**Kick-off: large six-axis handling arm**

Steelworks and press shops want a floor-standing handling arm for heavy parts. The first customers will lift sample sheets off a line, a job now done by two people beside moving steel. We plan 2,000 arms a year, each delivered with a sheet gripper and its floor fixing. The control cabinet, with six servo drives and 24 V, already exists.

**Work**
- Payload is 200 kg, tool included, reckoned at the tool face, with a reach of 2.60 m from the upright axis to the wrist centre.
- Bulky loads: 120 kg, centred 0.5 m in front of the tool face and 0.25 m off its axis.
- The arm turns at least 300° on its base. The three main axes reach 100°/s.
- The tool face returns to a taught point within 0.5 mm.
- The arm holds its pose when power fails.
- The gripper lifts steel sheets of 1,260 × 730 × 1 mm (7.2 kg) from above.

**Site**
- Scale dust and wash water: IP67 for motors, gears and electronics.
- The whole delivery stays under 2 t, the limit of the customers' hall cranes.
- The floor fixing stays inside a 1.2 m circle and uses M20 anchors.
- Compressed air is at 6 bar. Air and signals must reach the tool through the whole work cycle.
- Tool face to ISO 9409-1-160, with eleven M12 threads.

**Cost**
Works cost should stay below €32,000 without the cabinet. Bought precision drives and hand labour are the items to watch.

**Our works**
We are an iron foundry with a machining hall. We cannot grind gear teeth, and our edge tumbler takes sheet pieces only up to 300 mm long.

---

## What 200 kg at 2.60 m asks of the joints

I put axis 2 at 320 mm forward and 780 mm up, the elbow 1,125 mm further, and the wrist centre 1,142.5 mm along and 200 mm above the elbow. With axis 2 at its +85° limit, the reach is 320 + 1,125 × sin 85° + √(1,142.5² + 200²) = 2,601 mm.

The tool face lies 200 mm beyond the wrist centre. About axis 3 the payload alone asks 200 × 9.81 × 1.357 = 2.66 kN m. With the arm's own weight I estimate 4.48 kN m there and 12.3 kN m at axis 2.

The bulky load governs the wrist: 120 × 9.81 × √(0.7² + 0.25²) = 875 N m about axes 4 and 5, and 120 × 9.81 × 0.25 = 294 N m about axis 6.

## Main choices

| Question | Option | Result |
|---|---|---|
| Weight on axis 2 | Drive alone | 12.3 kN m exceeds even the 7 kN m reducer |
| | Counterweight | 7.8 kN m at 0.7 m takes 1,140 kg; the delivery passes 2 t |
| | Gas cylinder | Light, but needs pressure checks and refilling |
| | **Coil springs** | About 160 kg, no refilling |
| Links | Welded steel | Many plates, fixtures and hours for each link |
| | Cast aluminium | Lighter, but bends about 2.4 times as far in the same section |
| | **Cast ductile iron** | Stiff, within 2 t, and our own trade |
| Drives of axes 4 and 5 | Two more bought reducers | Adds to the costliest bought items |
| | **Our own spur gears** | Needs a way to take out play |

## A balancer that pulls harder as the arm leans

The balancer pivots 682 mm behind axis 2, and its rod eye sits 213 mm from that axis on the same line. Leaning either way therefore draws the rod out. Four nested springs give 86 N/mm. Upright they pull with 18 kN; at +85° the rod has moved 228 mm and they pull with 37.7 kN. The lever is then 208 mm, so the balancer gives 37.7 × 0.208 = 7.8 kN m.

The drive's worst point is near +35°, where an estimated 4.48 + 7.82 × sin 35° / sin 85° − 22.6 × 0.16 = 5.4 kN m is left for it.

## Torque, axis by axis

Continuous torque is motor torque × ratio × efficiency: 0.8 for a cycloidal reducer and 0.98 for each spur stage.

| Axis | Working | Gives | Needs |
|---|---|---|---|
| 1 | 28 × 191.35 × 0.8 | 4.29 kN m | Acceleration only |
| 2 | 28 × 242.73 × 0.8 | 5.44 kN m | 5.4 kN m |
| 3 | 28 × 201 × 0.8 | 4.50 kN m | 4.48 kN m |
| 4 | 20 × 53.5 × 0.96 | 1.03 kN m | 0.88 kN m plus wrist imbalance |
| 5 | 20 × 70.3 × 0.94 | 1.32 kN m | 0.88 kN m plus the tilting parts |
| 6 | 7 × 81 × 0.8 | 0.45 kN m | 0.29 kN m |

Axis 1 has 75 × 191.35 × 0.8 = 11.5 kN m at peak. Against an estimated 2,800 kg m² it reaches full speed in about half a second.

At 110°/s motor 2 turns at 18.33 × 242.73 = 4,450 rpm, inside its 4,500. The reducers' own bearings carry axes 1, 2, 3 and 6. Axis 4 runs in two preloaded tapered bearings, and axis 5 in two crossed roller bearings.

## Gears whose teeth we cannot grind

The teeth are hobbed and case-hardened, so each mesh needs 0.12 to 0.18 mm of backlash to cover distortion, warmth and pilot play. The bearings of the intermediate shafts sit in sleeves bored 0.3 mm off centre. The fitter turns each pair to leave 0.06 mm at the tightest tooth of the slower mesh, then presses it in. I expect 2.5 arcmin of play at axis 4 and 4 arcmin at axis 5. At 200 mm from the wrist centre that is 0.15 and 0.23 mm at right angles, or √(0.15² + 0.23²) = 0.27 mm together.

Motor 5 lies inside the wrist. Driving axis 5 from behind the elbow would put shafts in the tube that the cables need. The motor costs 12.9 × 9.81 × 0.83 = 105 N m at axis 3, so the wrist covers are aluminium to win some of that back.

## Pieces and how they are made

| Pieces | Material | Process | What it asks of the shape |
|---|---|---|---|
| Base, frame, cradle, arms, wrist and tilt housings | Ductile iron | Sand cast, machined | Draft, even walls, 2 to 3 mm stock on machined faces |
| Gear and cable covers | Aluminium A356 | Gravity die-cast, machined | Draft, hollow inside |
| Gears and pinions | 16MnCr5 | Turned, hobbed, case-hardened | Backlash cut into the teeth |
| Balancer springs | Spring steel | Coiled, shot-peened | Own stepped seat for each |
| Rod and pivot pins | 42CrMo4 | Turned | Shoulders that take the load |
| Box, covers, most brackets | S235 | Laser-cut, folded | Bend radii, clinch nuts |
| Floor plate | S235 | Plasma-cut, drilled | 30 mm plate, 1,020 mm across |
| Gripper frame | 6063 and 6061 | Sawn extrusion, laser-cut plate | 40 × 40 profile |
| Gaskets | NBR; paper at gear covers | Die-cut | Thin hard paper keeps the bearing preload |

At 2,000 a year the patterns and dies are shared by enough arms to beat welding fixtures and hours. Motors with brakes and resolvers, four cycloidal reducers, bearings, seals, connectors and suction parts are bought.

Laser-cut sheet, milled casting faces and sawn rail ends have edges that can cut hands, and our tumbler takes only sheet pieces up to 300 mm long. So the works get a deburring station. Longer sheet pieces, such as the box lid and the hose channel, are brushed there by hand before folding. Castings and rails have their edges broken there after milling and sawing.

## Cables inside, air hose outside

The motor harness rises through a tube in the middle of axis 1, passes through the hollow lower arm and enters the arm tube from behind. It must follow the full range of axes 1 to 5; its twist and slack at the ends of travel are still to be worked out, then cycled on a rig. Grommets seal it into the board pocket and the wrist.

From the frame to the tool, air and gripper signals run in a 52 mm hose outside, where wear is easy to see. A spring slider over the elbow pays out up to 330 mm; the sheet cycle takes 270 mm.

## Lifting the sheet

Eleven 92 mm cups hang on a frame of aluminium profile. Four lie on the given sheet and hold 4 × 60,000 Pa × π/4 × 0.086² = 1.39 kN at 0.6 bar of vacuum, against 71 N of weight. Check valves must shut the open cups; they aren't in the model yet.

## Building and servicing it

1. Bolt reducer 1 to the base from below, then lower the frame onto it and fit motor 1.
2. Add reducer 2, the lower arm and motor 2.
3. Close the balancer under a press, hang it in its cradle and push in the eye shaft.
4. Build the upper arm and the wrist on benches; hang the upper arm on the lower arm, then bolt the wrist to it.
5. Thread the harness, fill the oil, and calibrate each joint at its zero marks.

Each motor is held by four screws. Its pinion is pressed against a split plate in a shaft groove, so the press force bypasses the motor's bearings. Six buttons on the frame release the brakes one by one. The brakes sit in the motors, so the arm must be propped before one is released or a motor taken off.

## Check against the brief

- **Reach 2.60 m:** met, 2,601 mm.
- **200 kg at the tool face:** to be tested. By estimate it fits, but axis 3 keeps only 0.02 kN m and axis 2 about 0.04. Both sums must be redone with weighed parts; if they fail, motors 2 and 3 must grow. The same mass centred further out exceeds its continuous rating at full stretch.
- **Bulky load:** to be tested. The load itself fits at axes 4 to 6, but axis 4 has only about 150 N m left for the wrist's own imbalance, which must first be summed from its parts.
- **Base turn 300°:** met, 340°.
- **100°/s:** met, 110°/s on axes 1 to 3.
- **Return within 0.5 mm:** to be tested. The wrist gears may use 0.27 mm, and the reducers add their own play. The 0.23 mm left is 0.28 arcmin at 2.8 m from axis 1, where such reducers commonly have up to 1. So taught points must be approached from one side, or reducer 1 needs less play.
- **Hold on power failure:** every motor has a spring-applied brake; holding to be tested. At motors 2 and 3 they must hold about 22 N m (4,480 / 201), and their rating has yet to be fixed.
- **Sheet:** met by estimate once the check valves are added, 1.39 kN against 71 N.
- **IP67:** to be tested. The connector box itself only keeps off splashes; its sockets are potted. Plain cameras, lights and signal modules come without a stated rating. The gripper's are therefore bought as IP67 versions, as is the ejector with its valves and vacuum switch; these may cost more.
- **Under 2 t:** met on estimate, 1,250 + 190 + 20 + 45 = 1,505 kg.
- **Floor fixing:** met, 1,020 mm across with holes for six M20 anchors. Their pull in an emergency stop must be calculated, then tested on the customer's floor.
- **Air and signals:** met for the sheet cycle. The outside hose does not allow whole turns of axes 4 and 6, so the controller must limit them.
- **Tool face:** met, eleven M12 and a pin hole on a 160 mm circle.
- **€32,000:** not costed. Iron castings, our own gears and plain sheet brackets serve it. The hand labour of deburring and the gripper's IP67 parts must be counted in.

Some weak spots remain. Heavy places in some castings may hide small voids, so first castings must be sectioned or X-rayed. We have no peening machine, so the spring maker must peen.

design.py (build123d, millimetres) builds the pieces and their assembly, and ends with product, the parts list, where each made piece names the folder of its shop programs. Its other words: bodies: what moves as one, the first standing still; joins: how the copies of a body hold; joints: a tree, each at 0 in the pose drawn; flexible: thin and springy; loops: pins that close a linkage; couples: gears, screws, belts and cables; springs: their two ends; cables: drawn only; order: each copy with the way it comes from, and how far; show: about six seconds of the product at work; stands: false if it is held, hung or bolted down; mounted: what a wall, door or bench holds; prop: only held or worked on; yearly: how many are made in a year; spec: the ratings, loads, sizes and flows of such a product; drives: what moves each axis; tools: tool points with their payload; unit: two parts of one bought reducer or screw. Part 1 of 7:

FILE: design.py
"""Six-axis handling robot, 200 kg at 2.60 m, on its floor plate, with dress pack and suction gripper.

Each link is drawn about its own joint in the calibration pose: x forward, y to the robot's left, z up.
"""
import math
from collections import namedtuple
from functools import cache

from build123d import *


# ---------------------------------------------------------------- axes
PLATE_D, PLATE_T = 1020, 30
SHOULDER = (320, 780)  # axis 2, from axis 1 and the mounting face
LOWER_ARM = 1125
ELBOW = (0, LOWER_ARM)
ELBOW_OFFSET = 200
BARREL = (0, ELBOW_OFFSET)
UPPER_ARM = 1142.5
TO_FLANGE = 200
POSE = (-51.5, -42.5, 23, -27.5, 91.5, 2.5)
RANGES = ((-170, 170), (-65, 85), (-180, 70), (-300, 300), (-130, 130), (-360, 360))
SPEEDS = (110, 110, 110, 190, 150, 210)
PAYLOAD = 200

# ---------------------------------------------------------------- shop sizes
STOCK, SEAT_STOCK = 3, 2  # on cast faces that are machined, and under screw heads
SHEET = 3
GASKET, PAPER, LID_GASKET = 0.5, 0.25, 1.5
PLAY, GROUND_PLAY = 0.04, 0.03  # off a pilot whose seat is bored or turned, and off those of motors and reducers, whose seats are ground in line
WIDE_PLAY, TUBE_PLAY = 0.2, 0.1  # off the pilot of the wrist, which centres no gear, and off the protection tube, on which a lip seal runs
ALUMINIUM_UNDER = 0.03  # off a press seat in aluminium, so that it still grips steel when warm; for a drawn-cup needle bearing that is R6
SHRUNK = 1 + 1 / 600  # a ground seat over the bore of its wheel
# A ground pinion shank over the socket in its motor's shaft. In the large, medium and small motor it goes in with 18, 14 and 12 kN and grips 200, 140 and 80 N m
SHANK_OVER = 0.02
PIN_OVER, PRESSED, SLIDING, CLOSE = 0.01, -0.02, 0.05, 0.02  # over their nominal size: an m6 dowel, the hole that keeps it, one that slides onto it, and one that places a bearing by it
# Where a pilot or a round dowel already places a piece, a diamond pin stops its turning. Its narrow lands let the distance between the two stray, by 0.18 in a sliding hole of 10
DIAMOND_UNDER, DIAMOND_LAND, DIAMOND_FLANK = 0.01, {10: 1.5, 20: 3}, 30  # its head is g6
CORD, GROOVE_WIDTH, GROOVE_DEPTH = 3, 4, 2.3  # of the O-rings on motors and reducers, which are squeezed 23%
CLINCH_HOLE = {5: 6.4, 6: 8.7}
WASHER_12, CAPTIVE_WASHERS, CAPTIVE_T = (13, 24, 2.5), {6: 11, 8: 15}, 1.6  # ISO 7089 and ISO 10673, under the screw heads that bear on aluminium
LEAD = 0.8  # lead-in chamfer
EDGE_BREAK, RIM_CHAMFER = 0.4, 1  # on the laser-cut edges of the tool plate, and on the plasma-cut rim of the floor plate
# Off each gear's teeth, by module. A mesh so has 0.12 to 0.18, of which the play of its pilots, 15 K of warmth and the distortion of hardening take 0.11 at most
BACKLASH = {1.5: 0.06, 2: 0.07, 2.5: 0.07, 4: 0.09}
PITCH = {3: 0.5, 4: 0.7, 5: 0.8, 6: 1, 8: 1.25, 10: 1.5, 12: 1.75, 14: 2, 16: 2, 20: 1.5, 24: 3, 27: 2}
CLEAR = {3: 3.4, 4: 4.5, 5: 5.5, 6: 6.6, 8: 9, 10: 11, 12: 13.5, 14: 15.5, 16: 17.5, 24: 30}
COARSE = {6: 7, 8: 10}  # ISO 273 coarse, where holes of the pattern are drilled in a jig or lie in a weldment
CENTRE = [(0, 0)]


def polar(radius, angles, about=(0, 0)):
    return [(about[0] + radius * math.cos(math.radians(a)), about[1] + radius * math.sin(math.radians(a))) for a in angles]


def circle(radius, count, first=0, about=(0, 0)):
    return polar(radius, [first + 360 * k / count for k in range(count)], about)


def grid(half_u, half_v, about=(0, 0)):
    return [(about[0] + u * half_u, about[1] + v * half_v) for u, v in ((1, 1), (-1, 1), (-1, -1), (1, -1))]


def oblong(u0, u1, v0, v1):
    return [(u0, v0), (u1, v0), (u1, v1), (u0, v1)]


class Belt(list):
    """An outline drawn taut round circles (u, v, radius), listed anticlockwise."""


# ---------------------------------------------------------------- motors and gears
Motor = namedtuple("Motor", "side length flange pilot bolt_r bolt shaft socket depth rated peak")
LARGE = Motor(177, 252, 20, 130, 100, 12, 35, 22, 45, 28, 75)
MEDIUM = Motor(130, 226, 14, 95, 74, 8, 30, 20, 40, 20, 34)
SMALL = Motor(100, 205, 12, 80, 57.5, 6, 25, 14, 30, 7, 18)
SHAFT_OUT, CROSS_PIN_AT, CROSS_PIN, DRIVE_SLOT = 22, 5, 5, 8  # a pinion's cross pin goes into an open slot across the end of the motor's shaft
SHANK_START, AIR_POCKET = -SHAFT_OUT - 1, (8, 20)  # a shank bottoms in its socket, with its shoulder clear of the shaft
# A split plate in this groove holds the shaft while a pinion is pressed in or drawn out, so that no force goes through the motor's bearings
PRESS_GROOVE, PRESS_GROOVE_DEPTH = (-10, -5), 1.5
NECK_BEARING, TIP_BEARING, TIP_GAP = (30, 62, 16), (15, 21, 12), 2  # beside the teeth of pinion 1, and beyond those of pinions 4 and 5
TIP_SEAT_D = TIP_BEARING[1] - ALUMINIUM_UNDER
# The cups of the three intermediate shafts' 32005 bearings sit in eccentric sleeves. Each pair is pressed in with its marks turned to leave 0.06 at the tightest tooth of
# the slower mesh. That takes the lost motion from 4 to 2.5 arcmin at axis 4, and from 8.5 to 4 at axis 5; the tool's weight keeps it on one flank. They stand at mid-travel
SHAFT_BEARING, SHAFT_SHOULDER, ECCENTRIC_D, ECCENTRICITY = (25, 47, 15), 30.05, 53, 0.3
PLUG_PLATE, GLAND_L, HOOD_HALF, HOOD_TOP, HOOD_AXIS = 3, 12, 22, 21, 11
Gear = namedtuple("Gear", "module teeth start end pressure", defaults=(20,))
PINION_1, CENTRE_GEAR = Gear(2, 20, -95, -67), Gear(2, 135, 312, 336)
PINION_4, WHEEL_4 = Gear(1.5, 16, -112, -88), Gear(1.5, 130, -233, -213)
SHAFT_4, GEAR_4 = Gear(2.5, 17, -213, -160), Gear(2.5, 112, -200, -164)
PINION_5, FIRST_WHEEL_5 = Gear(1.5, 16, -53, -31, 25), Gear(1.5, 86, 135, 153, 25)
FIRST_SHAFT_5, SECOND_WHEEL_5 = Gear(2.5, 16, 153, 175, 25), Gear(2.5, 67, 157, 175, 25)
SECOND_SHAFT_5, GEAR_5 = Gear(4, 16, 125, 157, 25), Gear(4, 50, 126, 156, 25)  # flanks 1210 MPa and roots 360 at rated torque, 1570 and 600 at peak
PINION_1_SHOULDER = PINION_1.end + 4
RATIO_1, RATIO_2, RATIO_3, RATIO_6 = 191.35, 242.73, 201, 81
RATIO_4 = GEAR_4.teeth / SHAFT_4.teeth * WHEEL_4.teeth / PINION_4.teeth
RATIO_5 = GEAR_5.teeth / SECOND_SHAFT_5.teeth * SECOND_WHEEL_5.teeth / FIRST_SHAFT_5.teeth * FIRST_WHEEL_5.teeth / PINION_5.teeth
CYCLOID, SPUR = 0.8, 0.98  # efficiency of a reducer, and of one spur stage


def apart(one, other):
    return one.module * (one.teeth + other.teeth) / 2


# ---------------------------------------------------------------- base
FOOT_TOP, RIB_TOP, NECK_TOP, DECK, DECK_UNDER, BASE_REAR = 50, 197, 251, 148, 120, -381
FOOT_BOLTS = polar(400, [corner + side for corner in (45, 135, 225, 315) for side in (-7.5, 7.5)])
GUIDE_PINS = polar(400, (45, 225))
ANCHORS = polar(460, (60, 90, 120, 240, 270, 300))  # for the floor's M20 anchors, beside the base where a spanner reaches them
LIFT_HOLES = grid(296, 330)
JACK_HOLES = grid(345, 322)  # they also hold the casting on the mill
RIB_ANGLES = [side * (20 + 15 * k) for side in (1, -1) for k in range(10)]
STOP_BLOCK_TOP, SYNC_PLATE_X, SYNC_1_Z, SYNC_SCREWS, GAUGE_PIN_AT = 262, -256, 304, circle(7, 2, 90, (-276, 0)), (-305, 0)
TUNNEL_PAD, TUNNEL_PAD_TOP = [(-298, -60), (-330, -60)], 206
CARRIER_1_BOLTS = circle(135, 12, 15)
CARRIER_1_PIN = [(135, 0)]
TUBE_D, TUBE_SCREWS = 110, circle(66, 4, 45)
CARRIER_1_PILOT, SUMP_DEPTH, DRAIN_AT, DRAIN_VALVE_FACE, DRAIN_VALVE_AT = 224, 7, (88, 34), 287, (34, 104)
WELL_FLOOR, WELL_DRAIN_AT, WELL_DRAIN_D = 142, (0, -186), 10  # wash water that gets in under the frame runs off through the hollow foot
BOX_REAR, BOX_HALF, BOX_FLOOR, LID_REAR = -587, 288, 17, -632
BOX_MIDDLE, BOX_FRONT, LID_UNDER, PLATE_SEAT = (BOX_FLOOR + RIB_TOP) / 2, BASE_REAR - GASKET, RIB_TOP + LID_GASKET, BOX_REAR - GASKET
BOX_SCREWS, PANEL_SCREWS = grid(205, 60, (0, BOX_MIDDLE)) + grid(130, 60, (0, BOX_MIDDLE)), grid(270, 62, (0, BOX_MIDDLE))
BOX_WINDOW, BASE_EARTH = grid(112, 72, (0, BOX_MIDDLE)), (-94, 135)
LID_SCREWS, LID_NECK_SCREWS = [(-612, 240), (-612, -240)], [(-368, 120), (-368, -120)]
PANEL_WINDOWS = [(165, 105), (-10, 105)]
WINDOW_SCREWS = grid(72, 62)
POWER_SOCKET, SIGNAL_SOCKET, EARTH_STUD = (-165, 105), (-228, 65), (-228, 140)
SOCKET_SCREWS = grid(16, 50)
BACK_SHELL = 32  # of the power socket; its contacts and the ends of the cables' sheaths are potted in it

# ---------------------------------------------------------------- frame
FRAME_SEAT, FRAME_FLOOR, MOTOR_1_SEAT, SHELF = 291, 384, 405, 395
FRAME_BOLTS = polar(208, [group + step for group in (-86, -46, 184, 78) for step in (-3.5, 10.5, 3.5, -10.5)])
MOTOR_1_ANGLE, TUBE_SEAL_FACE, GEAR_ROOF, AXIS_1_PLUG = 142, 400, 362, [(-24, 322)]
MOTOR_1_AT = polar(apart(PINION_1, CENTRE_GEAR), [MOTOR_1_ANGLE])[0]
MOTOR_1_FLOOR, PINION_1_BOSS = 390, CENTRE_GEAR.end + 5
# Axis 1 is filled through the deck, with the vent plug out, until a dipstick finds the oil 55 under the filler's seat: over the teeth, and half way up the pinion's bearing.
# A hole from the well of motor 1 lets the air out above that bearing, and the plug in the ring lets the oil down below the gears
FILLER_AT, VENT_AT, VENT_FACE, WELL_VENT = (3, 135), (45, 407), 135, polar(-52, [MOTOR_1_ANGLE], MOTOR_1_AT)
VENT_WAY = [(VENT_AT[0], VENT_FACE - 17)]
REAR_WEB, WEB_BOSS_AT, SHOULDER_PLUG_SEAT, LUG_TOP, LUG_PIN_AT = (100, 118), (88, 420), 116, 1022, (302, -46)
STOP_PIN_AT, STOP_PIN_SEAT, STOP_PIN_TOP, STOP_SHANK, STOP_SCREW_Z = (280, 0), 360, 438, 44, 380
CASE_2_SEAT, CASE_2_FLANGE, CARRIER_2_FACE, MOTOR_2_SEAT = -46, -76, -130, 104
CASE_2_PILOT, CASE_2_BOLTS = 340, circle(185, 32, 5.625)
SYNC_2_X, TOWER_BOSS_FACE, TOWER_BOSSES = 12, 112, [(155, 523), (155, 415)]
POCKET_FACE, TOWER_PAD, TOWER_CLAMP_AT = 190, 100, (34, 790)
POCKET = [(132, 365), (250, 365), (374, 420), (374, 525), (331, 641), (165, 641), (132, 520)]
POCKET_SCREWS = [(143, 377), (247, 376), (363, 428), (363, 522), (323, 630), (173, 630), (143, 518)]
BUTTONS_AT, BUTTON_PITCH, BATTERY_AT, SMB_AT = (205, 466), 18, (312, 462), (243, 572)
BRAKE_BOARD, SMB_BOARD, BOARD_T, STANDOFF, SMB_STANDOFF = (56, 132), (110, 76), 1.6, 12, 16  # the measurement board lies over the nut of the button guard
SPARE_GLAND_AT = (214, 596)  # closed; it takes the resolver cable of a seventh axis
GUIDE_FOOT, GUIDE_TOP, STAR_FOOT, STAR_RISE, STANDOFF_HOLE = FRAME_FLOOR + SEAT_STOCK, 440, (96, -268), 58, 4.2
ENTRY_AT, ENTRY_D, ENTRY_FACE, ENTRY_WALL = (208, 495), 70, 112, 12  # where the cables enter the board pocket
BRAKE_BOARD_HOLES, SMB_HOLES = [*grid(23, 61), (23, 0), (-23, 0)], grid(50, 33)

# ---------------------------------------------------------------- balancer
BALANCER_Y, BALANCER_SLOPE, EYE_ARM, PIVOT_ARM = -193, 12, 213, 682
PIVOT = polar(PIVOT_ARM, [180 + BALANCER_SLOPE], SHOULDER)[0]
EYE = polar(EYE_ARM, [180 + BALANCER_SLOPE])[0]
CRADLE_IN, CRADLE_OUT, CRADLE_BOLT_SEAT = 199, 258, 420
PIVOT_BEARING_AT, PIVOT_BEARING, PIVOT_FLOAT = 213, (40, 80, 23), 1  # both outer rings float, so that the balancer lines itself up with its eye
PIVOT_END = PIVOT_BEARING_AT + PIVOT_BEARING[2]
CRADLE_BOLTS = grid(78, 88, (-222, 0))
CRADLE_PINS = [(-268, 100), (-268, -100)]
CRADLE_PADS = [(-328, 560), (-278, 560), (-302, 515), (-252, 515)]
CAN_R, CAN_BORE, CAN_REAR, CAN_FRONT, SPRING_SEAT, TRUNNION_FACE = 170, 312, -145, 372, 337, 195
CAN_FLANGE = Belt((u, v, 118) for u, v in polar(80, [corner + step for corner in (45, 135, 225, 315) for step in (-9, 9)]))
CAN_BOLTS = polar(180, [corner + step for corner in (45, 135, 225, 315) for step in (-17, 0, 17)])
LID_T, CAP_SCREWS, ROD_D, ROD_THREAD = 22, circle(86, 4), 50, 27
ROD_GROUND = ROD_D - 0.08  # under its hard chrome; plated, the rod is the f7 that an ISO 3547 bush runs on
PISTON_FACE = -588  # from the eye's centre
# Nested springs of tempered, shot-peened bar (1550 MPa). Together they give 86 N/mm: 18 kN with the arm upright, and 38 kN and 7.8 kN m at +85 degrees.
# Their shear runs from 340 to 450 MPa between upright and 35 degrees, and to 740 at the end of the range. They lie 7 to 8 apart
Spring = namedtuple("Spring", "wire outer coils free hand")
SPRINGS = [Spring(26, 306, 5.75, 675, "right"), Spring(21, 238, 7.5, 660, "left"), Spring(17, 182, 10, 645, "right"), Spring(12, 134, 14.5, 690, "left")]
SPRING_STEP = 6  # each spring has its own seat, which centres it: a recess in the housing and a spigot on the piston
SPRING_ROOM = [math.ceil(spring.outer / 100) / 2 for spring in SPRINGS]  # a side, for the 1% that a hot-coiled diameter strays; a cast recess has 1 more
# Only the inner spring is longer than four diameters. It runs on a plastic guide, which still clears the housing's hub when the damper of axis 2 is pressed flat
SPRING_GUIDE_D, SPRING_GUIDE_L, SPRING_GUIDE_SCREWS = 105, 160, circle(35, 3)

# ---------------------------------------------------------------- lower arm
ARM_STATIONS = (130, 240, 340, 560, 780, 950)
# Contours from the inner face outward: y, its fall along the arm, hub and head radius, rear and front edge at the stations.
ARM_CONTOURS = [
    (-150, 0.059, 172, 136, (-118, -55, -35, -50, -68, -105), (185, 200, 196, 174, 150, 140)),
    (-192, 0.045, 179, 152, (-146, -104, -93, -106, -124, -139), (223, 237, 227, 204, 181, 164)),
    (-255, 0, 188, 156, (-152, -108, -97, -110, -128, -143), (229, 241, 231, 208, 185, 168)),
    (-308, 0.012, 181, 151, (-138, -82, -68, -82, -100, -128), (221, 236, 226, 203, 180, 162)),
    (-412, 0, 160, 136, (-80, 3, 22, 8, -8, -62), (176, 175, 168, 146, 126, 124))]
ARM_PARTING, ARM_OUTSIDE, ARM_INSIDE, ARM_WALL = ARM_CONTOURS[2][0], ARM_CONTOURS[4][0], -401, 14
HUB_FLOOR, HEAD_FLOOR, CARRIER_3_FACE = -162, -272, -247
ARM_EARTH, ARM_EARTH_FACE = (0, 50), HUB_FLOOR - 5
CARRIER_2_BOLTS = polar(134, [half + a for half in (0, 180) for a in (35, 47, 71, 82, 93, 123, 134, 145, 156, 167, 178)])
CARRIER_3_BOLTS = polar(104, [third + 12 * k for third in (30, 150, 270) for k in range(-3, 4)])
CARRIER_2_PIN, CARRIER_3_PIN = polar(134, [15]), polar(104, [90])
CARRIER_2_PILOT, CARRIER_3_PILOT = 200, 160
EAR_GAP, EAR_FACE, EYE_SHAFT_D, EYE_COVER_SCREWS = 62, -256, 40, circle(32, 2, 90 + BALANCER_SLOPE)
EYE_STACK, EYE_HEAD_D, EYE_COVER_D = 56, 50, 80  # bearing and spacers lie between a machined pad on the inner ear and the shoulder of the shaft's head
ARM_CLIP_AT, ARM_CLIP_RISE, ARM_CLIP_FACE = (120, 612), 44, ARM_OUTSIDE - 6
ARM_PADS, PAD_PITCH = [(50, 452), (50, 725)], 18
STOP_2, STOP_3, DAMPER = (58, 92), (262, 281), (44, 32, 42)  # the dampers touch 1 to 2 degrees past each end of range
DAMPERS_2 = [polar(17.5, [angle + side], polar(246, [angle])[0])[0] for angle, side in zip(STOP_2, (-90, 90))]
DAMPERS_3 = [polar(17.5, [angle + side], polar(207, [angle], ELBOW)[0])[0] for angle, side in zip(STOP_3, (-90, 90))]
DAMPER_2_SEAT, DAMPER_3_SEAT = -135, -226
BUMPER_SEAT, BUMPER_AT = 202, (-255, 690)

# ---------------------------------------------------------------- arm housing and tube
CASE_3_SEAT, CASE_3_FLANGE, MOTOR_3_SEAT = -192, -222, -75
CASE_3_PILOT, CASE_3_BOLTS = 274, circle(151, 24, 7.5)
CASE_FRONT, CASE_SPLIT, CASE_REAR, NOSE = -123, -206, -275, 248
GEAR_LINE, MOTOR_LINE, SHAFT_4_FRONT, SHAFT_4_REAR = -5.5, -14, -158, -234
SHAFT_4_AT = polar(apart(SHAFT_4, GEAR_4), [GEAR_LINE], BARREL)[0]
MOTOR_4_AT = polar(apart(PINION_4, WHEEL_4), [MOTOR_LINE], SHAFT_4_AT)[0]
GEAR_CASE = Belt([(0, ELBOW_OFFSET, 171), (295, 116, 50), (295, 228, 50)])
RING_SCREWS = circle(103, 3, 0, BARREL)
RAIL_TOP, RAIL_HOLES, SADDLE_X, SADDLE_FEET = 345, grid(92, 50, (5, 0)), 178, 36
CASE_SADDLE_AT, CASE_SADDLE_Z, BRACKET_Y, BRACKET_TOP = (-166, 215), 38, -188, 310
SIDE_PAD, SIDE_PAD_HOLES = -128, grid(14, 14, (182, 272))
TUBE_END, FRONT_BEARING_AT, REAR_BEARING_AT, WRIST_FACE = -175, 180, -150, 625
WRIST_BOLTS = polar(96, [corner + step for corner in (45, 135, 225, 315) for step in (-14, 0, 14)])
WRIST_PIN, WRIST_PILOT = [(0, 96)], 150
HATCH_FACE = 88
HATCH_SEAT = HATCH_FACE + GASKET
HATCH = [(300, -14), (345, -52), (455, -52), (485, -24), (485, 24), (455, 52), (345, 52), (300, 14)]
HATCH_SCREWS, HATCH_WINDOW = [(316, 0), (472, 16), (472, -16)], oblong(335, 455, -32, 32)

# ---------------------------------------------------------------- harness
POWER_D, RESOLVER_D, ARM_BUNDLE_D, WRIST_BUNDLE_D = 11, 7, 34, 27
Core = namedtuple("Core", "d radius angle")  # a cable, and where it lies in the bundle that rises through axis 1
POWER_CORES = [Core(POWER_D, 23, 320), Core(POWER_D, 23, 240), *(Core(POWER_D, 8.5, 90 * k) for k in range(2, 6))]
EARTH_CORE, LINK_CORE, BRAKE_CORE, AIR_CORE, GRIPPER_CORE = Core(4, 0, 0), Core(8, 23, 198), Core(10, 23, 155), Core(14, 24, 20), Core(9, 24, 75)
ENTRY_HOLES, ENTRY_SIZES = polar(22, range(180, -180, -45)), [RESOLVER_D] * 6 + [BRAKE_CORE.d, LINK_CORE.d]
TUNNEL, RISER_Z, TUNNEL_GROMMET = oblong(-72, 72, 38, 168), 95, (-378, -348)
NECK_BORE, NECK_HOLES = 128, {5: [(10, -10), (10, 10)], 6: [(-8, 10), (-8, -10)]}  # for the power and the resolver cable of each axis
TRUNNION_BORE, TRUNNION_HOLES, TRUNNION_GROMMET, GROMMET_T = 54, [(8, 7), (8, -7)], 100, 16

# ---------------------------------------------------------------- dress pack
HOSE_D, CLAMP_RISE, THICK_SHEET, CLAMP_PLATE_T = 52, 46, 6, 10
HOSE_RIB_D, HOSE_RIBS = 49, (-12, 12)  # two ribs in each holder and in the slider reach 1.5 into grooves of the corrugated hose
DRESS_FACE, STRUT_TOP = BALANCER_Y - CRADLE_OUT - 4, 892
SIDE_CLAMP_AT, STRUT_CLAMP_AT, ELBOW_RING_AT = (-88, 715), (-372, -110), (-20, -305, 397)
SPARE_HOLES = [(-289, 620), (-181, 620), (-206, 515)]  # in the dress bracket
CLAMP_REACH = (-67, 120)  # from each pad of the lower arm to its clamp
CHANNEL_FLOOR, CHANNEL_ENDS, CHANNEL_SCREWS = 402, (-150, 385), grid(92, 20, (5, 0))
# The channel is a retractor: the hose slides in a guide at each end, and a spring round it draws back the slider that is clamped on it
CHANNEL_HALF, CHANNEL_GUIDES = 62, [(CHANNEL_ENDS[1] - 22, 0), (CHANNEL_ENDS[0] + 22, 0)]
SLIDER_REAR, SLIDER_L, SLIDER_PLAY, RETRACTOR_STROKE, RETRACTOR_SEAT = CHANNEL_GUIDES[1][0] + 20, 40, 2, 330, CHANNEL_GUIDES[0][0] - 20
SLIDER_FRONT, RETRACTOR = SLIDER_REAR + SLIDER_L, Spring(4, 68, 16, 520, "right")  # it pulls with 66 N, and with 266 N at full stroke
RETRACTOR_FITTED = RETRACTOR_SEAT - SLIDER_FRONT
# The slider's play, at each side and above, takes the scatter of the bends, the powder coat and the swelling of the plastic; its skirt keeps it from cocking in that play.
SLIDER_SKIRT, COVER_PLAY = 30, 0.5
CHANNEL_COVER_SCREWS = [(x, 472) for x in (CHANNEL_GUIDES[1][0], SLIDER_FRONT + SLIDER_SKIRT + RETRACTOR_STROKE + 5.5, CHANNEL_GUIDES[0][0])]  # the nuts of the middle pair stop the slider

# ---------------------------------------------------------------- gripper, from the slanted face of its adapter
ADAPTER_L, ADAPTER_ANGLE, ADAPTER_BOLTS, ADAPTER_PINS = 82, 30, grid(32, 32), circle(48, 2)
TOOL_PLATE_T, PROFILE, FRAME_HALF = 15, 40, 825
RAILS_X = (630, 473, 317, 160)
RAIL_Z, RAIL_UNDER, CUP_LIP = -TOOL_PLATE_T - PROFILE / 2, -TOOL_PLATE_T - PROFILE, -152
HOLDER_T, HOLDER_REACH, NUT_PITCH, BRACKET_HOLE = 10, 42, 15, 36
# Cup holders: rail, place along it, and the side of the rail that the cup is on. The first is a spare without cup
HOLDERS = [(3, -650, -1), (0, -660, -1), (1, -598, 1), (2, -655, -1), (0, -425, -1), (0, 255, -1), (0, 695, -1), (1, 755, 1), (2, 715, -1), (3, 765, -1), (3, -425, -1), (3, 255, -1)]
PLATE_NUTS, CAMERA_NUTS = [(x, y) for x in RAILS_X for y in (-85, 85)], [(x, -480) for x in RAILS_X[1:3]]
CAMERA_AT, LIGHT_AT, EJECTOR_AT, TOOL_CLAMP_AT = (250, -565), (385, -520), (585, 40), (350, -380)
CAMERA_PLATE_TOP, SUPPORT_TOP, TOOL_BOX_END = THICK_SHEET - TOOL_PLATE_T, 70, -172
MANIFOLDS_AT = [(RAILS_X[0], 575), (RAILS_X[1], -260)]
WORK_SHEET, WORK_AT = (730, 1260, 1), (325, 45)

# ---------------------------------------------------------------- wrist, from its centre
WRIST_REAR = WRIST_FACE - UPPER_ARM
CHEEK_IN, CHEEK_WALL, CHEEK_OUT, GEAR_COVER_OUT, CABLE_COVER_OUT = 102, 124, 150, 197.5, 193
GEAR_SIDE, CABLE_SIDE = Belt([(0, 0, 135), (-368, 0, 92)]), Belt([(0, 0, 112), (-345, 0, 98)])
SECOND_SHAFT_AT = (-apart(SECOND_SHAFT_5, GEAR_5), 0)
FIRST_SHAFT_AT = (SECOND_SHAFT_AT[0] - apart(FIRST_SHAFT_5, SECOND_WHEEL_5), 0)
MOTOR_5_AT = (FIRST_SHAFT_AT[0] - apart(PINION_5, FIRST_WHEEL_5), 0)
GEAR_SHAFTS_AT, SHAFTS_5_OUT = [FIRST_SHAFT_AT, SECOND_SHAFT_AT], 176
TILT_HALF, TILT_PILOT, TILT_BOLTS = 99, 62, circle(40, 8, 22.5)
TILT_PIN, TILT_BEARING, TILT_SHOULDER, SHIM = [(40, 0)], (100, 140, 16), 125, 1  # each shim is picked at assembly; those of the tapered bearings preload their pair
# Each crossed roller bearing slides into an H7 seat. A presser flange clamps its split outer ring, and the trunnion's screws clamp its inner ring against a spacer.
# The spacers are ground to the measured fork, so that neither bearing pushes on the other
TILT_SEAT, TILT_SEAL = TILT_SHOULDER - TILT_BEARING[2], (110, 130, 8)
PRESSER_D, PRESSER_TOP, PRESSER_SCREW_SEAT, PRESSER_SCREWS = 168, 132, 127, circle(77, 12, 15)
HOUSING_SLEEVE_4, COVER_SLEEVE_4 = ("-X", SHAFT_4_FRONT, [SHAFT_4_AT]), ("+X", SHAFT_4_REAR, [SHAFT_4_AT], SHIM)
HOUSING_SLEEVES_5, COVER_SLEEVES_5 = ("-Y", -CHEEK_WALL, GEAR_SHAFTS_AT), ("+Y", -SHAFTS_5_OUT, GEAR_SHAFTS_AT, SHIM)
MOTOR_6_SEAT, CASE_6_SEAT, CASE_6_FLANGE, CARRIER_6_FACE = 42, 120, 146, 166
CASE_6_PILOT, CASE_6_BOLTS, CARRIER_6_BOLTS = 148, circle(83, 18, 10), circle(36, 6)
TOOL_PIN, *TOOL_BOLTS = circle(80, 12, 90)  # ISO 9409-1-160-11-M12
TOOL_PILOT, CARRIER_6_PIN = 100, polar(43, [30])


# ================================================================ features
# A face is (way, level): ("-Y", -46) looks along -y at y = -46. Spots on it are (x, y), (x, z) or (y, z).
ADD, CUT, KEEP = Mode.ADD, Mode.SUBTRACT, Mode.INTERSECT


def point(axis, level, spot=(0, 0)):
    u, v = spot[:2]
    return Vector({"X": (level, u, v), "Y": (u, level, v), "Z": (u, v, level)}[axis[-1]])


def normal(way):
    return point(way, -1 if way[0] == "-" else 1)


def place(way, level, spot=(0, 0), turn=0):
    """A spot on a face, with z pointing out of the face."""
    return Plane(point(way, level, spot), point(way, 0, (1, 0)), normal(way)).location * Rot(0, 0, turn)


def places(way, level, spots, about=(0, 0)):
    return [place(way, level, spot) for spot in shifted(spots, about)]


def diamond_place(way, level, spot, mate=(0, 0), about=(0, 0)):
    """A spot on a face, with x along the line from the pilot or round dowel that is its mate."""
    return Plane(point(way, level, spot) + point(way, 0, about), point(way, 0, spot) - point(way, 0, mate), normal(way)).location


def shifted(spots, *origins):
    return [(u + du, v + dv) for du, dv in origins for u, v in spots]


def sketch(axis, level, shape, radius=0, inset=0):
    """The face inside a Belt, or inside corners (u, v) or (u, v, own radius), drawn smaller all round by inset."""
    spots, arcs = [complex(*c[:2]) for c in shape], []
    hand = math.copysign(1, sum((a.conjugate() * b).imag for a, b in zip(spots, spots[1:] + spots[:1])))
    for k, here in enumerate(spots):
        after = (k + 1) % len(spots)
        come, go = here - spots[k - 1], spots[after] - here
        a, b = come / abs(come), go / abs(go)
        if isinstance(shape, Belt):
            s, t = (shape[k - 1][2] - shape[k][2]) / abs(come), (shape[k][2] - shape[after][2]) / abs(go)
            first, last = a * complex(s, -math.sqrt(1 - s * s)), b * complex(t, -math.sqrt(1 - t * t))
            arcs.append([here + (shape[k][2] - inset) * n for n in (first, -1j * (last - first) / abs(last - first), last)])
            continue
        bend = math.atan2((b / a).imag, (b / a).real)
        here += hand * inset * 1j * (a + b) / (1 + math.cos(bend))
        r = shape[k][2] if len(shape[k]) > 2 else radius
        r = r and max(r - inset * hand * math.copysign(1, bend), min(r, 1))
        leg = r * math.tan(abs(bend) / 2)
        arcs.append([here - a * leg, here + (b - a) / abs(b - a) * (math.hypot(r, leg) - r), here + b * leg] if r else [here])
    arcs, edges = [[point(axis, level, (p.real, p.imag)) for p in arc] for arc in arcs], []
    for arc, following in zip(arcs, arcs[1:] + arcs[:1]):
        if len(arc) == 3:
            edges.append(Edge.make_three_point_arc(*arc))
        if (following[0] - arc[-1]).length > 1e-6:
            edges.append(Edge.make_line(arc[-1], following[0]))
    return Face(Wire(edges))


def along_rim(shape, inset, count):
    """Spots at even steps round an outline, from the middle of its first arc."""
    rim = sketch("Z", 0, shape, inset=inset).outer_wire()
    start = rim.edges()[0].length / 2 / rim.length
    return [(round(p.X, 1), round(p.Y, 1)) for p in (rim.position_at((start + k / count) % 1) for k in range(count))]


def rounded(solid, axis, level, radius):
    """The solid with its edges at that level rounded."""
    k = "XYZ".index(axis)
    return solid.fillet(radius, [e for e in solid.edges() if all(abs(tuple(e @ t)[k] - level) < 1e-4 for t in (0, 0.5, 1))])


def slab(axis, start, end, shape, radius=0, edge=0, inset=0, mode=ADD):
    """An outline extruded from start to end; edge rounds both its rims."""
    solid = extrude(sketch(axis, start, shape, radius, inset), abs(end - start), dir=point(axis, end - start).normalized(), mode=Mode.PRIVATE).solid()
    add(rounded(rounded(solid, axis, start, edge), axis, end, edge) if edge else solid, mode=mode)


def drafted(axis, shape, tiers, radius=0, mode=ADD):
    """An outline lofted through tiers (level, inset) or (level, inset, edge radius)."""
    solid = loft([sketch(axis, tier[0], shape, radius, tier[1]) for tier in tiers], ruled=True, mode=Mode.PRIVATE).solid()
    for level, _, edge in (tier for tier in tiers if len(tier) > 2):
        solid = rounded(solid, axis, level, edge)
    add(solid, mode=mode)


def turned(axis, profile, spots=CENTRE, mode=ADD):
    """A profile of (radius, level) or (radius, level, corner radius) revolved about the axis through each spot."""
    solid = revolve(sketch("Y", 0, profile), Axis.Z, mode=Mode.PRIVATE).solid()
    add([place("+" + axis, 0, spot, 0 if axis == "Z" else 97) * solid for spot in spots], mode=mode)


def rod(axis, start, end, d, spots=CENTRE, mode=ADD):
    turned(axis, oblong(0, d / 2, start, end), spots, mode)


def boss(axis, root, top, d, spots=CENTRE, mode=ADD):
    """A round boss with draft, d across at its top."""
    turned(axis, [(0, root), (d / 2 + abs(top - root) * 0.05, root), (d / 2, top, 2), (0, top)], spots, mode)


def facets(corners, edge, mode=ADD):
    """A faceted cast lump round its corners, which are balls of radius edge."""
    solid = ConvexPolyhedron(corners, mode=Mode.PRIVATE).solid().clean()
    add(solid.offset_3d(None, edge) if edge else solid, mode=mode)


def folded(axis, start, end, line, thick=SHEET):
    """Sheet bent along its middle line, with an inside radius of one thickness and a quarter."""
    spots, sides = [complex(*p) for p in line], {1: [], -1: []}
    ways = [(b - a) / abs(b - a) for a, b in zip(spots, spots[1:])]
    for here, a, b in zip(spots, ways[:1] + ways, ways + ways[-1:]):
        for side, corners in sides.items():
            p = here + side * thick / 2 * 1j * (a + b) / (1 + (b / a).real)
            corners.append((p.real, p.imag, 0 if a == b else thick * (1.25 if (b / a).imag * side > 0 else 2.25)))
    slab(axis, start, end, sides[1] + sides[-1][::-1])


# Machining, as the pieces and their programs share it. A cut goes from "rise" above its face to "depth" below it.
Cut = namedtuple("Cut", "kind name way level spots d depth core rise", defaults=(0, 0))


def faced(name, way, level, spots, d, core=0, rise=STOCK + 1):
    return Cut("face", name, way, level, spots, d, 0, core, rise)


def flat(name, way, level, spots, size, rise=STOCK + 1):
    return Cut("flat", name, way, level, spots, size, 0, 0, rise)


def bored(name, way, level, spots, d, depth, core=None):
    """A seat with a lead-in, cut from a cored hole."""
    return Cut("bore", name, way, level, spots, d, depth, d - 2 * STOCK - 2 if core is None else core)


def grooved(name, way, level, spots, d, width, core):
    return Cut("groove", name, way, level, spots, d, width, core)


def drilled(name, way, level, spots, d, depth, rise=0):
    return Cut("drill", name, way, level, spots, d, depth, 0, rise)


def reamed(name, way, level, spots, d, depth):
    return Cut("ream", name, way, level, spots, d, depth)


def dowelled(name, way, level, spots, fit, depth=12, d=10):
    return reamed(name, way, level, spots, round(d + fit, 2), depth)


def tapped(name, way, level, spots, d, depth):
    return Cut("tap", name, way, level, spots, d, depth)


def pilot_hole(cut):
    """Diameter and full depth of the drilled hole."""
    if cut.kind == "tap":
        return round(cut.d - PITCH[cut.d] + 0.01, 1), cut.depth + 3 * PITCH[cut.d]
    return (round(cut.d) - 0.2, cut.depth + 2) if cut.kind == "ream" else (cut.d, cut.depth)


def machine(cuts):
    tools = []
    for cut in cuts:
        if cut.kind == "flat":
            tool = extrude(sketch("Z", 0, grid(cut.d[0] / 2, cut.d[1] / 2), 10), cut.rise, dir=(0, 0, 1), mode=Mode.PRIVATE)
        else:
            r = cut.d / 2
            if cut.kind == "face":
                profile = oblong(cut.core / 2, r, 0, cut.rise)
            elif cut.kind == "groove":
                profile = oblong(0, r, -cut.depth, 0)
            elif cut.kind == "bore":
                profile = [(0, 0), (r + LEAD, 0), (r, -LEAD), (r, -cut.depth), (0, -cut.depth)]
            else:
                d, deep = pilot_hole(cut)
                step = [(r, -cut.depth), (d / 2, -cut.depth)] if d < cut.d else []
                profile = [(0, cut.rise), (r, cut.rise), *step, (d / 2, -deep), (0, -deep)]
            tool = revolve(sketch("Y", 0, profile), Axis.Z, mode=Mode.PRIVATE)
        tools += [at * tool.solid() for at in places(cut.way, cut.level, cut.spots)]
    add(tools, mode=CUT)


def machined(casting, cuts):
    with BuildPart() as part:
        add(casting)
        machine(cuts)
    return part.part


def pilot_r(d):
    return (d - (PLAY if d <= 100 else GROUND_PLAY)) / 2


def plug_seats(way, level, spots, wall, rise=STOCK + 1):
    """For DIN 908 M20x1.5 oil plugs."""
    return [faced("oil plug seats", way, level, spots, 30, rise=rise), tapped("oil plugs", way, level, spots, 20, wall + 4)]


def tip_seat(way, level, at):
    return [faced("pinion boss", way, level, [at], 42), reamed("pinion's needle bearing", way, level, [at], TIP_SEAT_D, TIP_BEARING[2] + 1)]


def sleeve_seats(way, level, shafts, shim=0, under=0):
    return bored("eccentric sleeve seats", way, level, shifted(shafts, (0, ECCENTRICITY)), ECCENTRIC_D - under, SHAFT_BEARING[2] + shim, 0)


def sleeve_places(way, level, shafts, shim=0):
    """On the floor of each seat, turned so that the sleeve's bore lies on its shaft."""
    return [place(way, level, spot, 180 if way in ("-X", "+Y") else 0) * Pos(0, 0, -shim) for spot in shifted(shafts, (0, ECCENTRICITY))]


def sync_hole(axis, way, level, spot):
    """One of a joint's pair of marks: they stand in line at its zero, where the two pins of the calibration gauge drop into them."""
    return drilled(f"zero mark of axis {axis}", way, level, [spot], 6, 8)


def motor_screws(motor, about=(0, 0), turn=0):
    return circle(motor.bolt_r, 4, 45 + turn, about)


def motor_seat(name, motor, way, level, at, wall, turn=0):
    return [faced(f"{name} face", way, level, [at], 2 * motor.bolt_r + 2.5 * motor.bolt, motor.pilot - 10),
            bored(f"{name} pilot", way, level, [at], motor.pilot, wall),
            tapped(f"{name} screws", way, level, motor_screws(motor, at, turn), motor.bolt, 1.5 * motor.bolt + 1)]


CASE_SCREWS, CASE_PINS = along_rim(GEAR_CASE, 12, 14), along_rim(GEAR_CASE, 12, 28)[3::14]
GEAR_COVER_SCREWS, GEAR_COVER_PINS = along_rim(GEAR_SIDE, 13, 24), along_rim(GEAR_SIDE, 13, 48)[7::24]
CABLE_COVER_SCREWS = along_rim(CABLE_SIDE, 12, 16)[1::2]


# ================================================================ base
# The hollow underside and the well of reducer 1
BASE_ROOM = [(0, 10), (345, 10), (342, 117, 8), (306, 133), (236, 178, 6), (216, 178, 6), (213, DECK_UNDER - STOCK, 8), (0, DECK_UNDER - STOCK)]
BASE_WELL = [(0, DECK + STOCK), (166, DECK + STOCK), (172, WELL_FLOOR), (200, WELL_FLOOR, 6), (203, 260), (0, 260)]


@cache
def base_casting():
    foot = [(118, 324, 20), (205, 354, 20), (347, 354, 20), (371, 330, 20), (371, 205, 20), (326, 113, 20), (120, 322, 120), (324, 115, 120), (215, 290, 120), (290, 215, 120),
            (205, 352, 84), (369, 205, 84), (346, 352, 84), (369, 329, 84)]
    with BuildPart() as part:
        turned("Z", [(0, 12), (357, 12), (354, 126, 8), (315, 143, 30), (240, 191), (238, 213, 3), (232, 215), (226, NECK_TOP), (0, NECK_TOP)])
        for u, v in grid(1, 1):
            facets([(u * x, v * y, z) for x, y, z in foot], 6)
            drafted("Z", [(u * x, v * y) for x, y in ((212, 430), (212, 270), (270, 212), (440, 212), (440, 430))], [(160, 0), (FOOT_TOP + SEAT_STOCK, 4, 5)], 14, CUT)
        slab("Z", 0, 20, grid(400, 400), mode=CUT)
        for one, other in zip(FOOT_BOLTS[::2], FOOT_BOLTS[1::2]):
            drafted("Z", Belt([(*one, 38), (*other, 38)]), [(21, 0), (-STOCK, 1)])
        with BuildPart(mode=Mode.PRIVATE) as rib:
            drafted("Z", oblong(222, 311, -17, 17), [(138, 0), (RIB_TOP, 6, 2)], 9)
        add([Rot(0, 0, angle) * rib.part for angle in RIB_ANGLES])
        drafted("Z", oblong(-375, -225, -95, 95), [(20, 0), (RIB_TOP - 2, 4, 5)], 12)  # cable tunnel
        drafted("Z", oblong(BASE_REAR - STOCK - 0.5, -352, -222, 222), [(20, 0), (RIB_TOP + STOCK, 1.5)], 6)  # flange of the box
        drafted("Z", oblong(-324, -250, -25, 25), [(190, 0), (STOP_BLOCK_TOP, 2, 4)], 8)  # stop block of axis 1
        drafted("Z", Belt((*spot, 18) for spot in TUNNEL_PAD), [(190, 0), (TUNNEL_PAD_TOP, 1, 2)])
        drafted("Z", oblong(285, 400, -10, 85), [(175, 0), (75, 3, 4)], 10, CUT)  # recess for the drain hose
        with BuildPart(mode=CUT):
            turned("Z", BASE_ROOM)
            boss("Z", 10, 84, 52, grid(168, 306) + grid(316, 166))
            for u, v in grid(1, 1):
                drafted("Z", [(u * x, v * y) for x, y in ((202, 430), (202, 264), (264, 202), (440, 202))], [(160, 0), (0, 4)], 20, CUT)
            drafted("Z", oblong(273, 400, -22, 97), [(185, 0), (62, 3)], 20, CUT)
        turned("Z", BASE_WELL, mode=CUT)
        rod("Z", 100, 160, TUBE_D - 2 * STOCK, mode=CUT)
        slab("X", -400, -245, TUNNEL, 16, mode=CUT)
    return part.part


BASE_JIG = [tapped("jack holes", "+Z", FOOT_TOP + SEAT_STOCK, JACK_HOLES, 10, 36), tapped("drain valve", "+X", DRAIN_VALVE_FACE + 1, [DRAIN_VALVE_AT], 20, 19),
            tapped("zero plate screws", "+Z", STOP_BLOCK_TOP, SYNC_SCREWS, 5, 11), tapped("calibration pin", "+Z", STOP_BLOCK_TOP, [GAUGE_PIN_AT], 8, 14),
            tapped("holes for the calibration tool", "+Z", TUNNEL_PAD_TOP, TUNNEL_PAD, 8, 14)]
BASE_CUTS = [
    flat("foot pads", "-Z", 0, grid(280, 280), (160, 160)),
    faced("underside of the deck", "-Z", DECK_UNDER, CENTRE, 310, 100),
    bored("tube seat", "-Z", DECK_UNDER, CENTRE, TUBE_D, DECK - SUMP_DEPTH - DECK_UNDER + 1),
    bored("foot holes", "-Z", 0, FOOT_BOLTS, CLEAR[24], 54, 0),
    dowelled("guide holes", "-Z", 0, GUIDE_PINS, 2 * SLIDING, 22, 20),
    tapped("drain", "-Z", DECK_UNDER, [DRAIN_AT], 20, 30),
    tapped("tube screws", "-Z", DECK_UNDER, TUBE_SCREWS, 6, 12),
    drilled("water drain of the well", "-Z", DECK_UNDER - STOCK, [WELL_DRAIN_AT], WELL_DRAIN_D, WELL_FLOOR - DECK_UNDER + 2 * STOCK),
    faced("reducer seat", "+Z", DECK, CENTRE, 344, 100),
    bored("reducer 1 pilot and oil sump", "+Z", DECK, CENTRE, CARRIER_1_PILOT, SUMP_DEPTH, 100),
    faced("washer seats", "+Z", FOOT_TOP, FOOT_BOLTS, 46),
    flat("lid seat", "+Z", RIB_TOP, [(-370, 0)], (40, 460)),
    drilled("carrier screws", "+Z", DECK, CARRIER_1_BOLTS, CLEAR[16], 32),
    dowelled("carrier pin", "+Z", DECK, CARRIER_1_PIN, PRESSED),
    tapped("lifting holes", "+Z", FOOT_TOP + SEAT_STOCK, LIFT_HOLES, 16, 37),
    tapped("holes for extra stops", "+Z", RIB_TOP, polar(284, RIB_ANGLES), 10, 16),
    flat("box face", "-X", BASE_REAR, [(0, 110)], (470, 204)),
    tapped("box screws", "-X", BASE_REAR, BOX_SCREWS, 6, 12),
    tapped("earth screw", "-X", BASE_REAR, [BASE_EARTH], 6, 12),
    tapped("lid screws", "+Z", RIB_TOP, LID_NECK_SCREWS, 6, 12)]

def make_base():
    return machined(base_casting(), BASE_JIG + BASE_CUTS)


# ================================================================ frame
TRAY = [(506, -107, 622), (506, -25, 622), (460, -107, 660), (460, -25, 660), (315, -168, 422), (36, -290, 340), (-60, -290, 340), (36, -290, 440), (-312, -290, 440), (-312, -290, 384),
        (-312, -88, 384), (-312, -88, 440), (-195, -60, 312), (-135, -152, 312), (-20, -204, 312), (70, -192, 312), (292, -25, 392), (150, -25, 316)]


def tower(y, r, front):
    """The outline of the frame's tower: round about axis 2, on one broad foot."""
    x, z = SHOULDER
    return sketch("Y", y, [(x + r, z + r, r - 1), (x - r, z + r, r - 1), (x - r - 2, 560, 300), (x - r - 45, 372), (front - 35, 372), (front, 450, 60), (x + r, z - r * 0.34, r - 1)])


@cache
def frame_casting():
    with BuildPart() as part:
        with BuildPart():  # the tray, from the nose under axis 2 round to the shelf of the cradle
            facets(TRAY, 17)
            facets(TRAY, 0, CUT)
            boss("Z", 420, 364, 44, shifted(CRADLE_BOLTS, (0, BALANCER_Y)))
            boss("Z", 420, 372, 30, shifted(CRADLE_PINS, (0, BALANCER_Y)))
            slab("Y", -400, 50, [(-400, SHELF + STOCK), (-98, SHELF + STOCK, 8), (-52, 347, 20), (30, 347, 60), (300, 428, 40), (425, 580, 20), (400, 640), (400, 800), (-400, 800)], mode=CUT)
        turned("Z", [(0, FRAME_SEAT - STOCK), (228, FRAME_SEAT - STOCK), (232, 340), (229, FRAME_FLOOR + SEAT_STOCK, 6), (0, FRAME_FLOOR + SEAT_STOCK)])
        drafted("Z", circle(136, 4, MOTOR_1_ANGLE + 45, MOTOR_1_AT), [(335, 30), (372, 0), (MOTOR_1_SEAT + STOCK, 2)], 56)
        boss("Z", 380, TUBE_SEAL_FACE + STOCK, 200)
        add(rounded(loft([tower(-68, 211, 345), tower(-20, 214, 348), tower(55, 204, 345), tower(120, 176, 335)], ruled=True, mode=Mode.PRIVATE).solid(), "Y", 120, 6))
        drafted("Y", POCKET, [(40, -4), (POCKET_FACE + STOCK, -1)], 16)
        drafted("Z", oblong(236, 345, -48, 48), [(440, 0), (STOP_PIN_SEAT - STOCK, 10)], 22)
        slab("Y", -60, 48, [(270, 970), (288, LUG_TOP), (352, LUG_TOP), (370, 970)], 8, 4)  # lifting lug
        slab("Y", -124, -10, [(84, 838), (130, 826), (130, 640), (100, 640)], 7, 4)  # rear stop of axis 2
        slab("Y", -66, -12, [(86, 835), (175, 925), (175, 800)], 6, 3)
        drafted("X", grid(32, 26, TOWER_CLAMP_AT), [(125, -2), (TOWER_PAD, 0)], 8)
        boss("X", 350, 330, 22, [(0, STOP_SCREW_Z)], CUT)
        boss("X", 150, TOWER_BOSS_FACE, 36, TOWER_BOSSES)
        boss("Y", 200, 238, 40, AXIS_1_PLUG)
        boss("Z", 380, MOTOR_1_SEAT + STOCK, 38, [FILLER_AT])
        slab("Y", *REAR_WEB, [(36, 378), (150, 378), (150, 572), (36, 416)], 6, 4)  # the tower's rear foot
        boss("Y", REAR_WEB[0] + 2, VENT_FACE + STOCK, 36, [VENT_AT])
        boss("Z", 380, VENT_AT[1], 26, VENT_WAY)  # leads the vent's way from the deck into its boss
        boss("Y", REAR_WEB[1] - 6, REAR_WEB[1] + 8, 28, [WEB_BOSS_AT])
        # rooms for the gears, the boards and the cables
        turned("Y", [(0, -140), (204, -140), (201, CASE_2_SEAT - STOCK), (167, CASE_2_SEAT - STOCK), (167, -14), (196, -4, 6), (189, 50, 20), (160, 84, 10), (62, 84), (62, MOTOR_2_SEAT + STOCK),
                     (150, MOTOR_2_SEAT + STOCK, 6), (158, 135), (0, 135)], [SHOULDER], CUT)
        turned("Y", [(0, -320), (204, -320), (204, -139), (0, -139)], [SHOULDER], CUT)
        turned("Z", [(0, 280), (187, 280), (185, GEAR_ROOF, 10), (84.5, GEAR_ROOF), (84.5, GEAR_ROOF + 15), (58, GEAR_ROOF + 15), (58, 420), (0, 420)], mode=CUT)
        boss("Z", 366, 350, 32, shifted(CRADLE_BOLTS[:1], (0, BALANCER_Y)))  # closes a cradle screw's hole against the oil
        rod("Z", MOTOR_1_FLOOR, 420, LARGE.pilot - 2 * STOCK, [MOTOR_1_AT], CUT)
        boss("Z", GEAR_ROOF + 1, PINION_1_BOSS, 84, [MOTOR_1_AT])  # carries the bearing of pinion 1
        rod("Z", PINION_1_BOSS - 1, 395, 54, [MOTOR_1_AT], CUT)
        boss("Y", MOTOR_2_SEAT, SHOULDER_PLUG_SEAT + STOCK, 36, SHOULDER_PLUGS)
        boss("Y", 90, 73, 26, motor_screws(LARGE, SHOULDER))  # they close the motor's screw holes against the oil
        with BuildPart(mode=CUT):
            drafted("Y", POCKET, [(200, 20), (134, 22)], 30)
            slab("Y", -20, ENTRY_FACE - ENTRY_WALL, [(104, 386), (290, 402), (322, 455), (452, 655), (150, 700), (145, 560)], 12, 6)
            slab("Y", ENTRY_FACE, 140, [(156, 402), (250, 402), (318, 430), (347, 480), (335, 585), (175, 585), (156, 520)], 16)
            turned("Y", [(0, -30), (209, -30), (203, 56, 20), (168, 98, 10), (168, 144), (0, 144)], [SHOULDER], CUT)
        rod("Y", 90, 120, ENTRY_D - 2 * STOCK, [ENTRY_AT], CUT)
        drafted("Y", [(100, 388), (235, 388), (292, 410), (345, 490), (410, 575), (320, 560), (230, 578), (130, 640)], [(-80, 0), (-34, 3, 5)], 10, CUT)
        rod("Y", -60, 0, 90, [(200, 500)], CUT)
        slab("X", 40, 150, oblong(0, 80, 420, 540), 30, mode=CUT)
        rod("Y", -70, 60, 22, [(320, 1002)], CUT)
        boss("Z", STOP_SCREW_Z, STOP_PIN_TOP + 14, 74, [STOP_PIN_AT])  # the deep seat of the stop pin
    return part.part


SHOULDER_PLUGS = polar(128, (70, 110, 295), SHOULDER)  # level, filling and drain
GUIDE_SCREWS = [(40, -122), (70, -122)]
FRAME_CUTS = [
    faced("reducer 1 face", "-Z", FRAME_SEAT, CENTRE, 464, 368),
    bored("reducer 1 pilot", "-Z", FRAME_SEAT, CENTRE, 380, 14),
    bored("centre gear bearing seat", "-Z", GEAR_ROOF, CENTRE, 175, 18, 110),
    faced("relief for its inner ring", "-Z", GEAR_ROOF + 19, CENTRE, 160, 110, 1),
    drilled("reducer 1 screws", "-Z", FRAME_SEAT, FRAME_BOLTS, CLEAR[12], 96),
    faced("stop pin face", "-Z", STOP_PIN_SEAT, [STOP_PIN_AT], 56),
    bored("stop pin seat", "-Z", STOP_PIN_SEAT, [STOP_PIN_AT], STOP_SHANK, STOP_PIN_TOP + 2 - STOP_PIN_SEAT, 0),
    *motor_seat("motor 1", LARGE, "+Z", MOTOR_1_SEAT, MOTOR_1_AT, 8, MOTOR_1_ANGLE),
    bored("pinion seat", "+Z", MOTOR_1_FLOOR, [MOTOR_1_AT], NECK_BEARING[1], MOTOR_1_FLOOR - PINION_1_BOSS + 1),
    drilled("air hole of the motor's well", "+Z", MOTOR_1_FLOOR, WELL_VENT, 8, MOTOR_1_FLOOR - GEAR_ROOF + 2),
    *plug_seats("+Z", MOTOR_1_SEAT, [FILLER_AT], MOTOR_1_SEAT - GEAR_ROOF),
    faced("seal face", "+Z", TUBE_SEAL_FACE, CENTRE, 136, 110, 9),
    bored("seal seat", "+Z", TUBE_SEAL_FACE, CENTRE, 130, 12, 114),
    flat("cradle shelf", "+Z", SHELF, [(-215, BALANCER_Y)], (240, 250)),
    faced("screw seats", "+Z", FRAME_FLOOR, FRAME_BOLTS, 22, rise=30),
    tapped("cradle screws", "+Z", SHELF, shifted(CRADLE_BOLTS, (0, BALANCER_Y)), 16, 28),
    dowelled("cradle pins", "+Z", SHELF, shifted(CRADLE_PINS, (0, BALANCER_Y)), PRESSED),
    faced("reducer 2 face", "-Y", CASE_2_SEAT, [SHOULDER], 399, 330),
    bored("reducer 2 pilot", "-Y", CASE_2_SEAT, [SHOULDER], CASE_2_PILOT, 36),
    tapped("reducer 2 screws", "-Y", CASE_2_SEAT, shifted(CASE_2_BOLTS, SHOULDER), 12, 24),
    flat("motor 2 face", "+Y", MOTOR_2_SEAT, [SHOULDER], (182, 182)),
    *motor_seat("motor 2", LARGE, "+Y", MOTOR_2_SEAT, SHOULDER, 21)[1:],
    *plug_seats("+Y", SHOULDER_PLUG_SEAT, SHOULDER_PLUGS, 34),
    *plug_seats("+Y", VENT_FACE, [VENT_AT], 13),
    *plug_seats("+Y", 235, AXIS_1_PLUG, 52),
    flat("pocket face", "+Y", POCKET_FACE, [(253, 503)], (260, 296), 8),
    bored("cable entry", "+Y", ENTRY_FACE, [ENTRY_AT], ENTRY_D, ENTRY_WALL + 1),
    tapped("pocket screws", "+Y", POCKET_FACE, POCKET_SCREWS, 6, 12)]
FRAME_JIG = [
    drilled("stop screw", "+X", 330, [(0, STOP_SCREW_Z)], CLEAR[8], 40),
    tapped("hose clamp screw", "-X", TOWER_PAD, [TOWER_CLAMP_AT], 10, 17),
    tapped("equipment holes", "-X", TOWER_BOSS_FACE, TOWER_BOSSES, 12, 16),
    tapped("equipment hole of the web", "+Y", REAR_WEB[1] + 8, [WEB_BOSS_AT], 10, 14),
    drilled("way to the vent plug", "-Z", GEAR_ROOF, VENT_WAY, 8, VENT_AT[1] - GEAR_ROOF),
    tapped("calibration pin", "+Z", LUG_TOP, [LUG_PIN_AT], 8, 14),
    tapped("holes for the calibration tool", "-X", -230, [(6, 372), (-22, 366)], 6, 7),
    sync_hole(1, "-X", -230, (0, SYNC_1_Z)), sync_hole(2, "+Z", LUG_TOP, (SHOULDER[0] + SYNC_2_X, -48)),
    tapped("cable guide screws", "+Z", GUIDE_FOOT, GUIDE_SCREWS, 6, 12)]
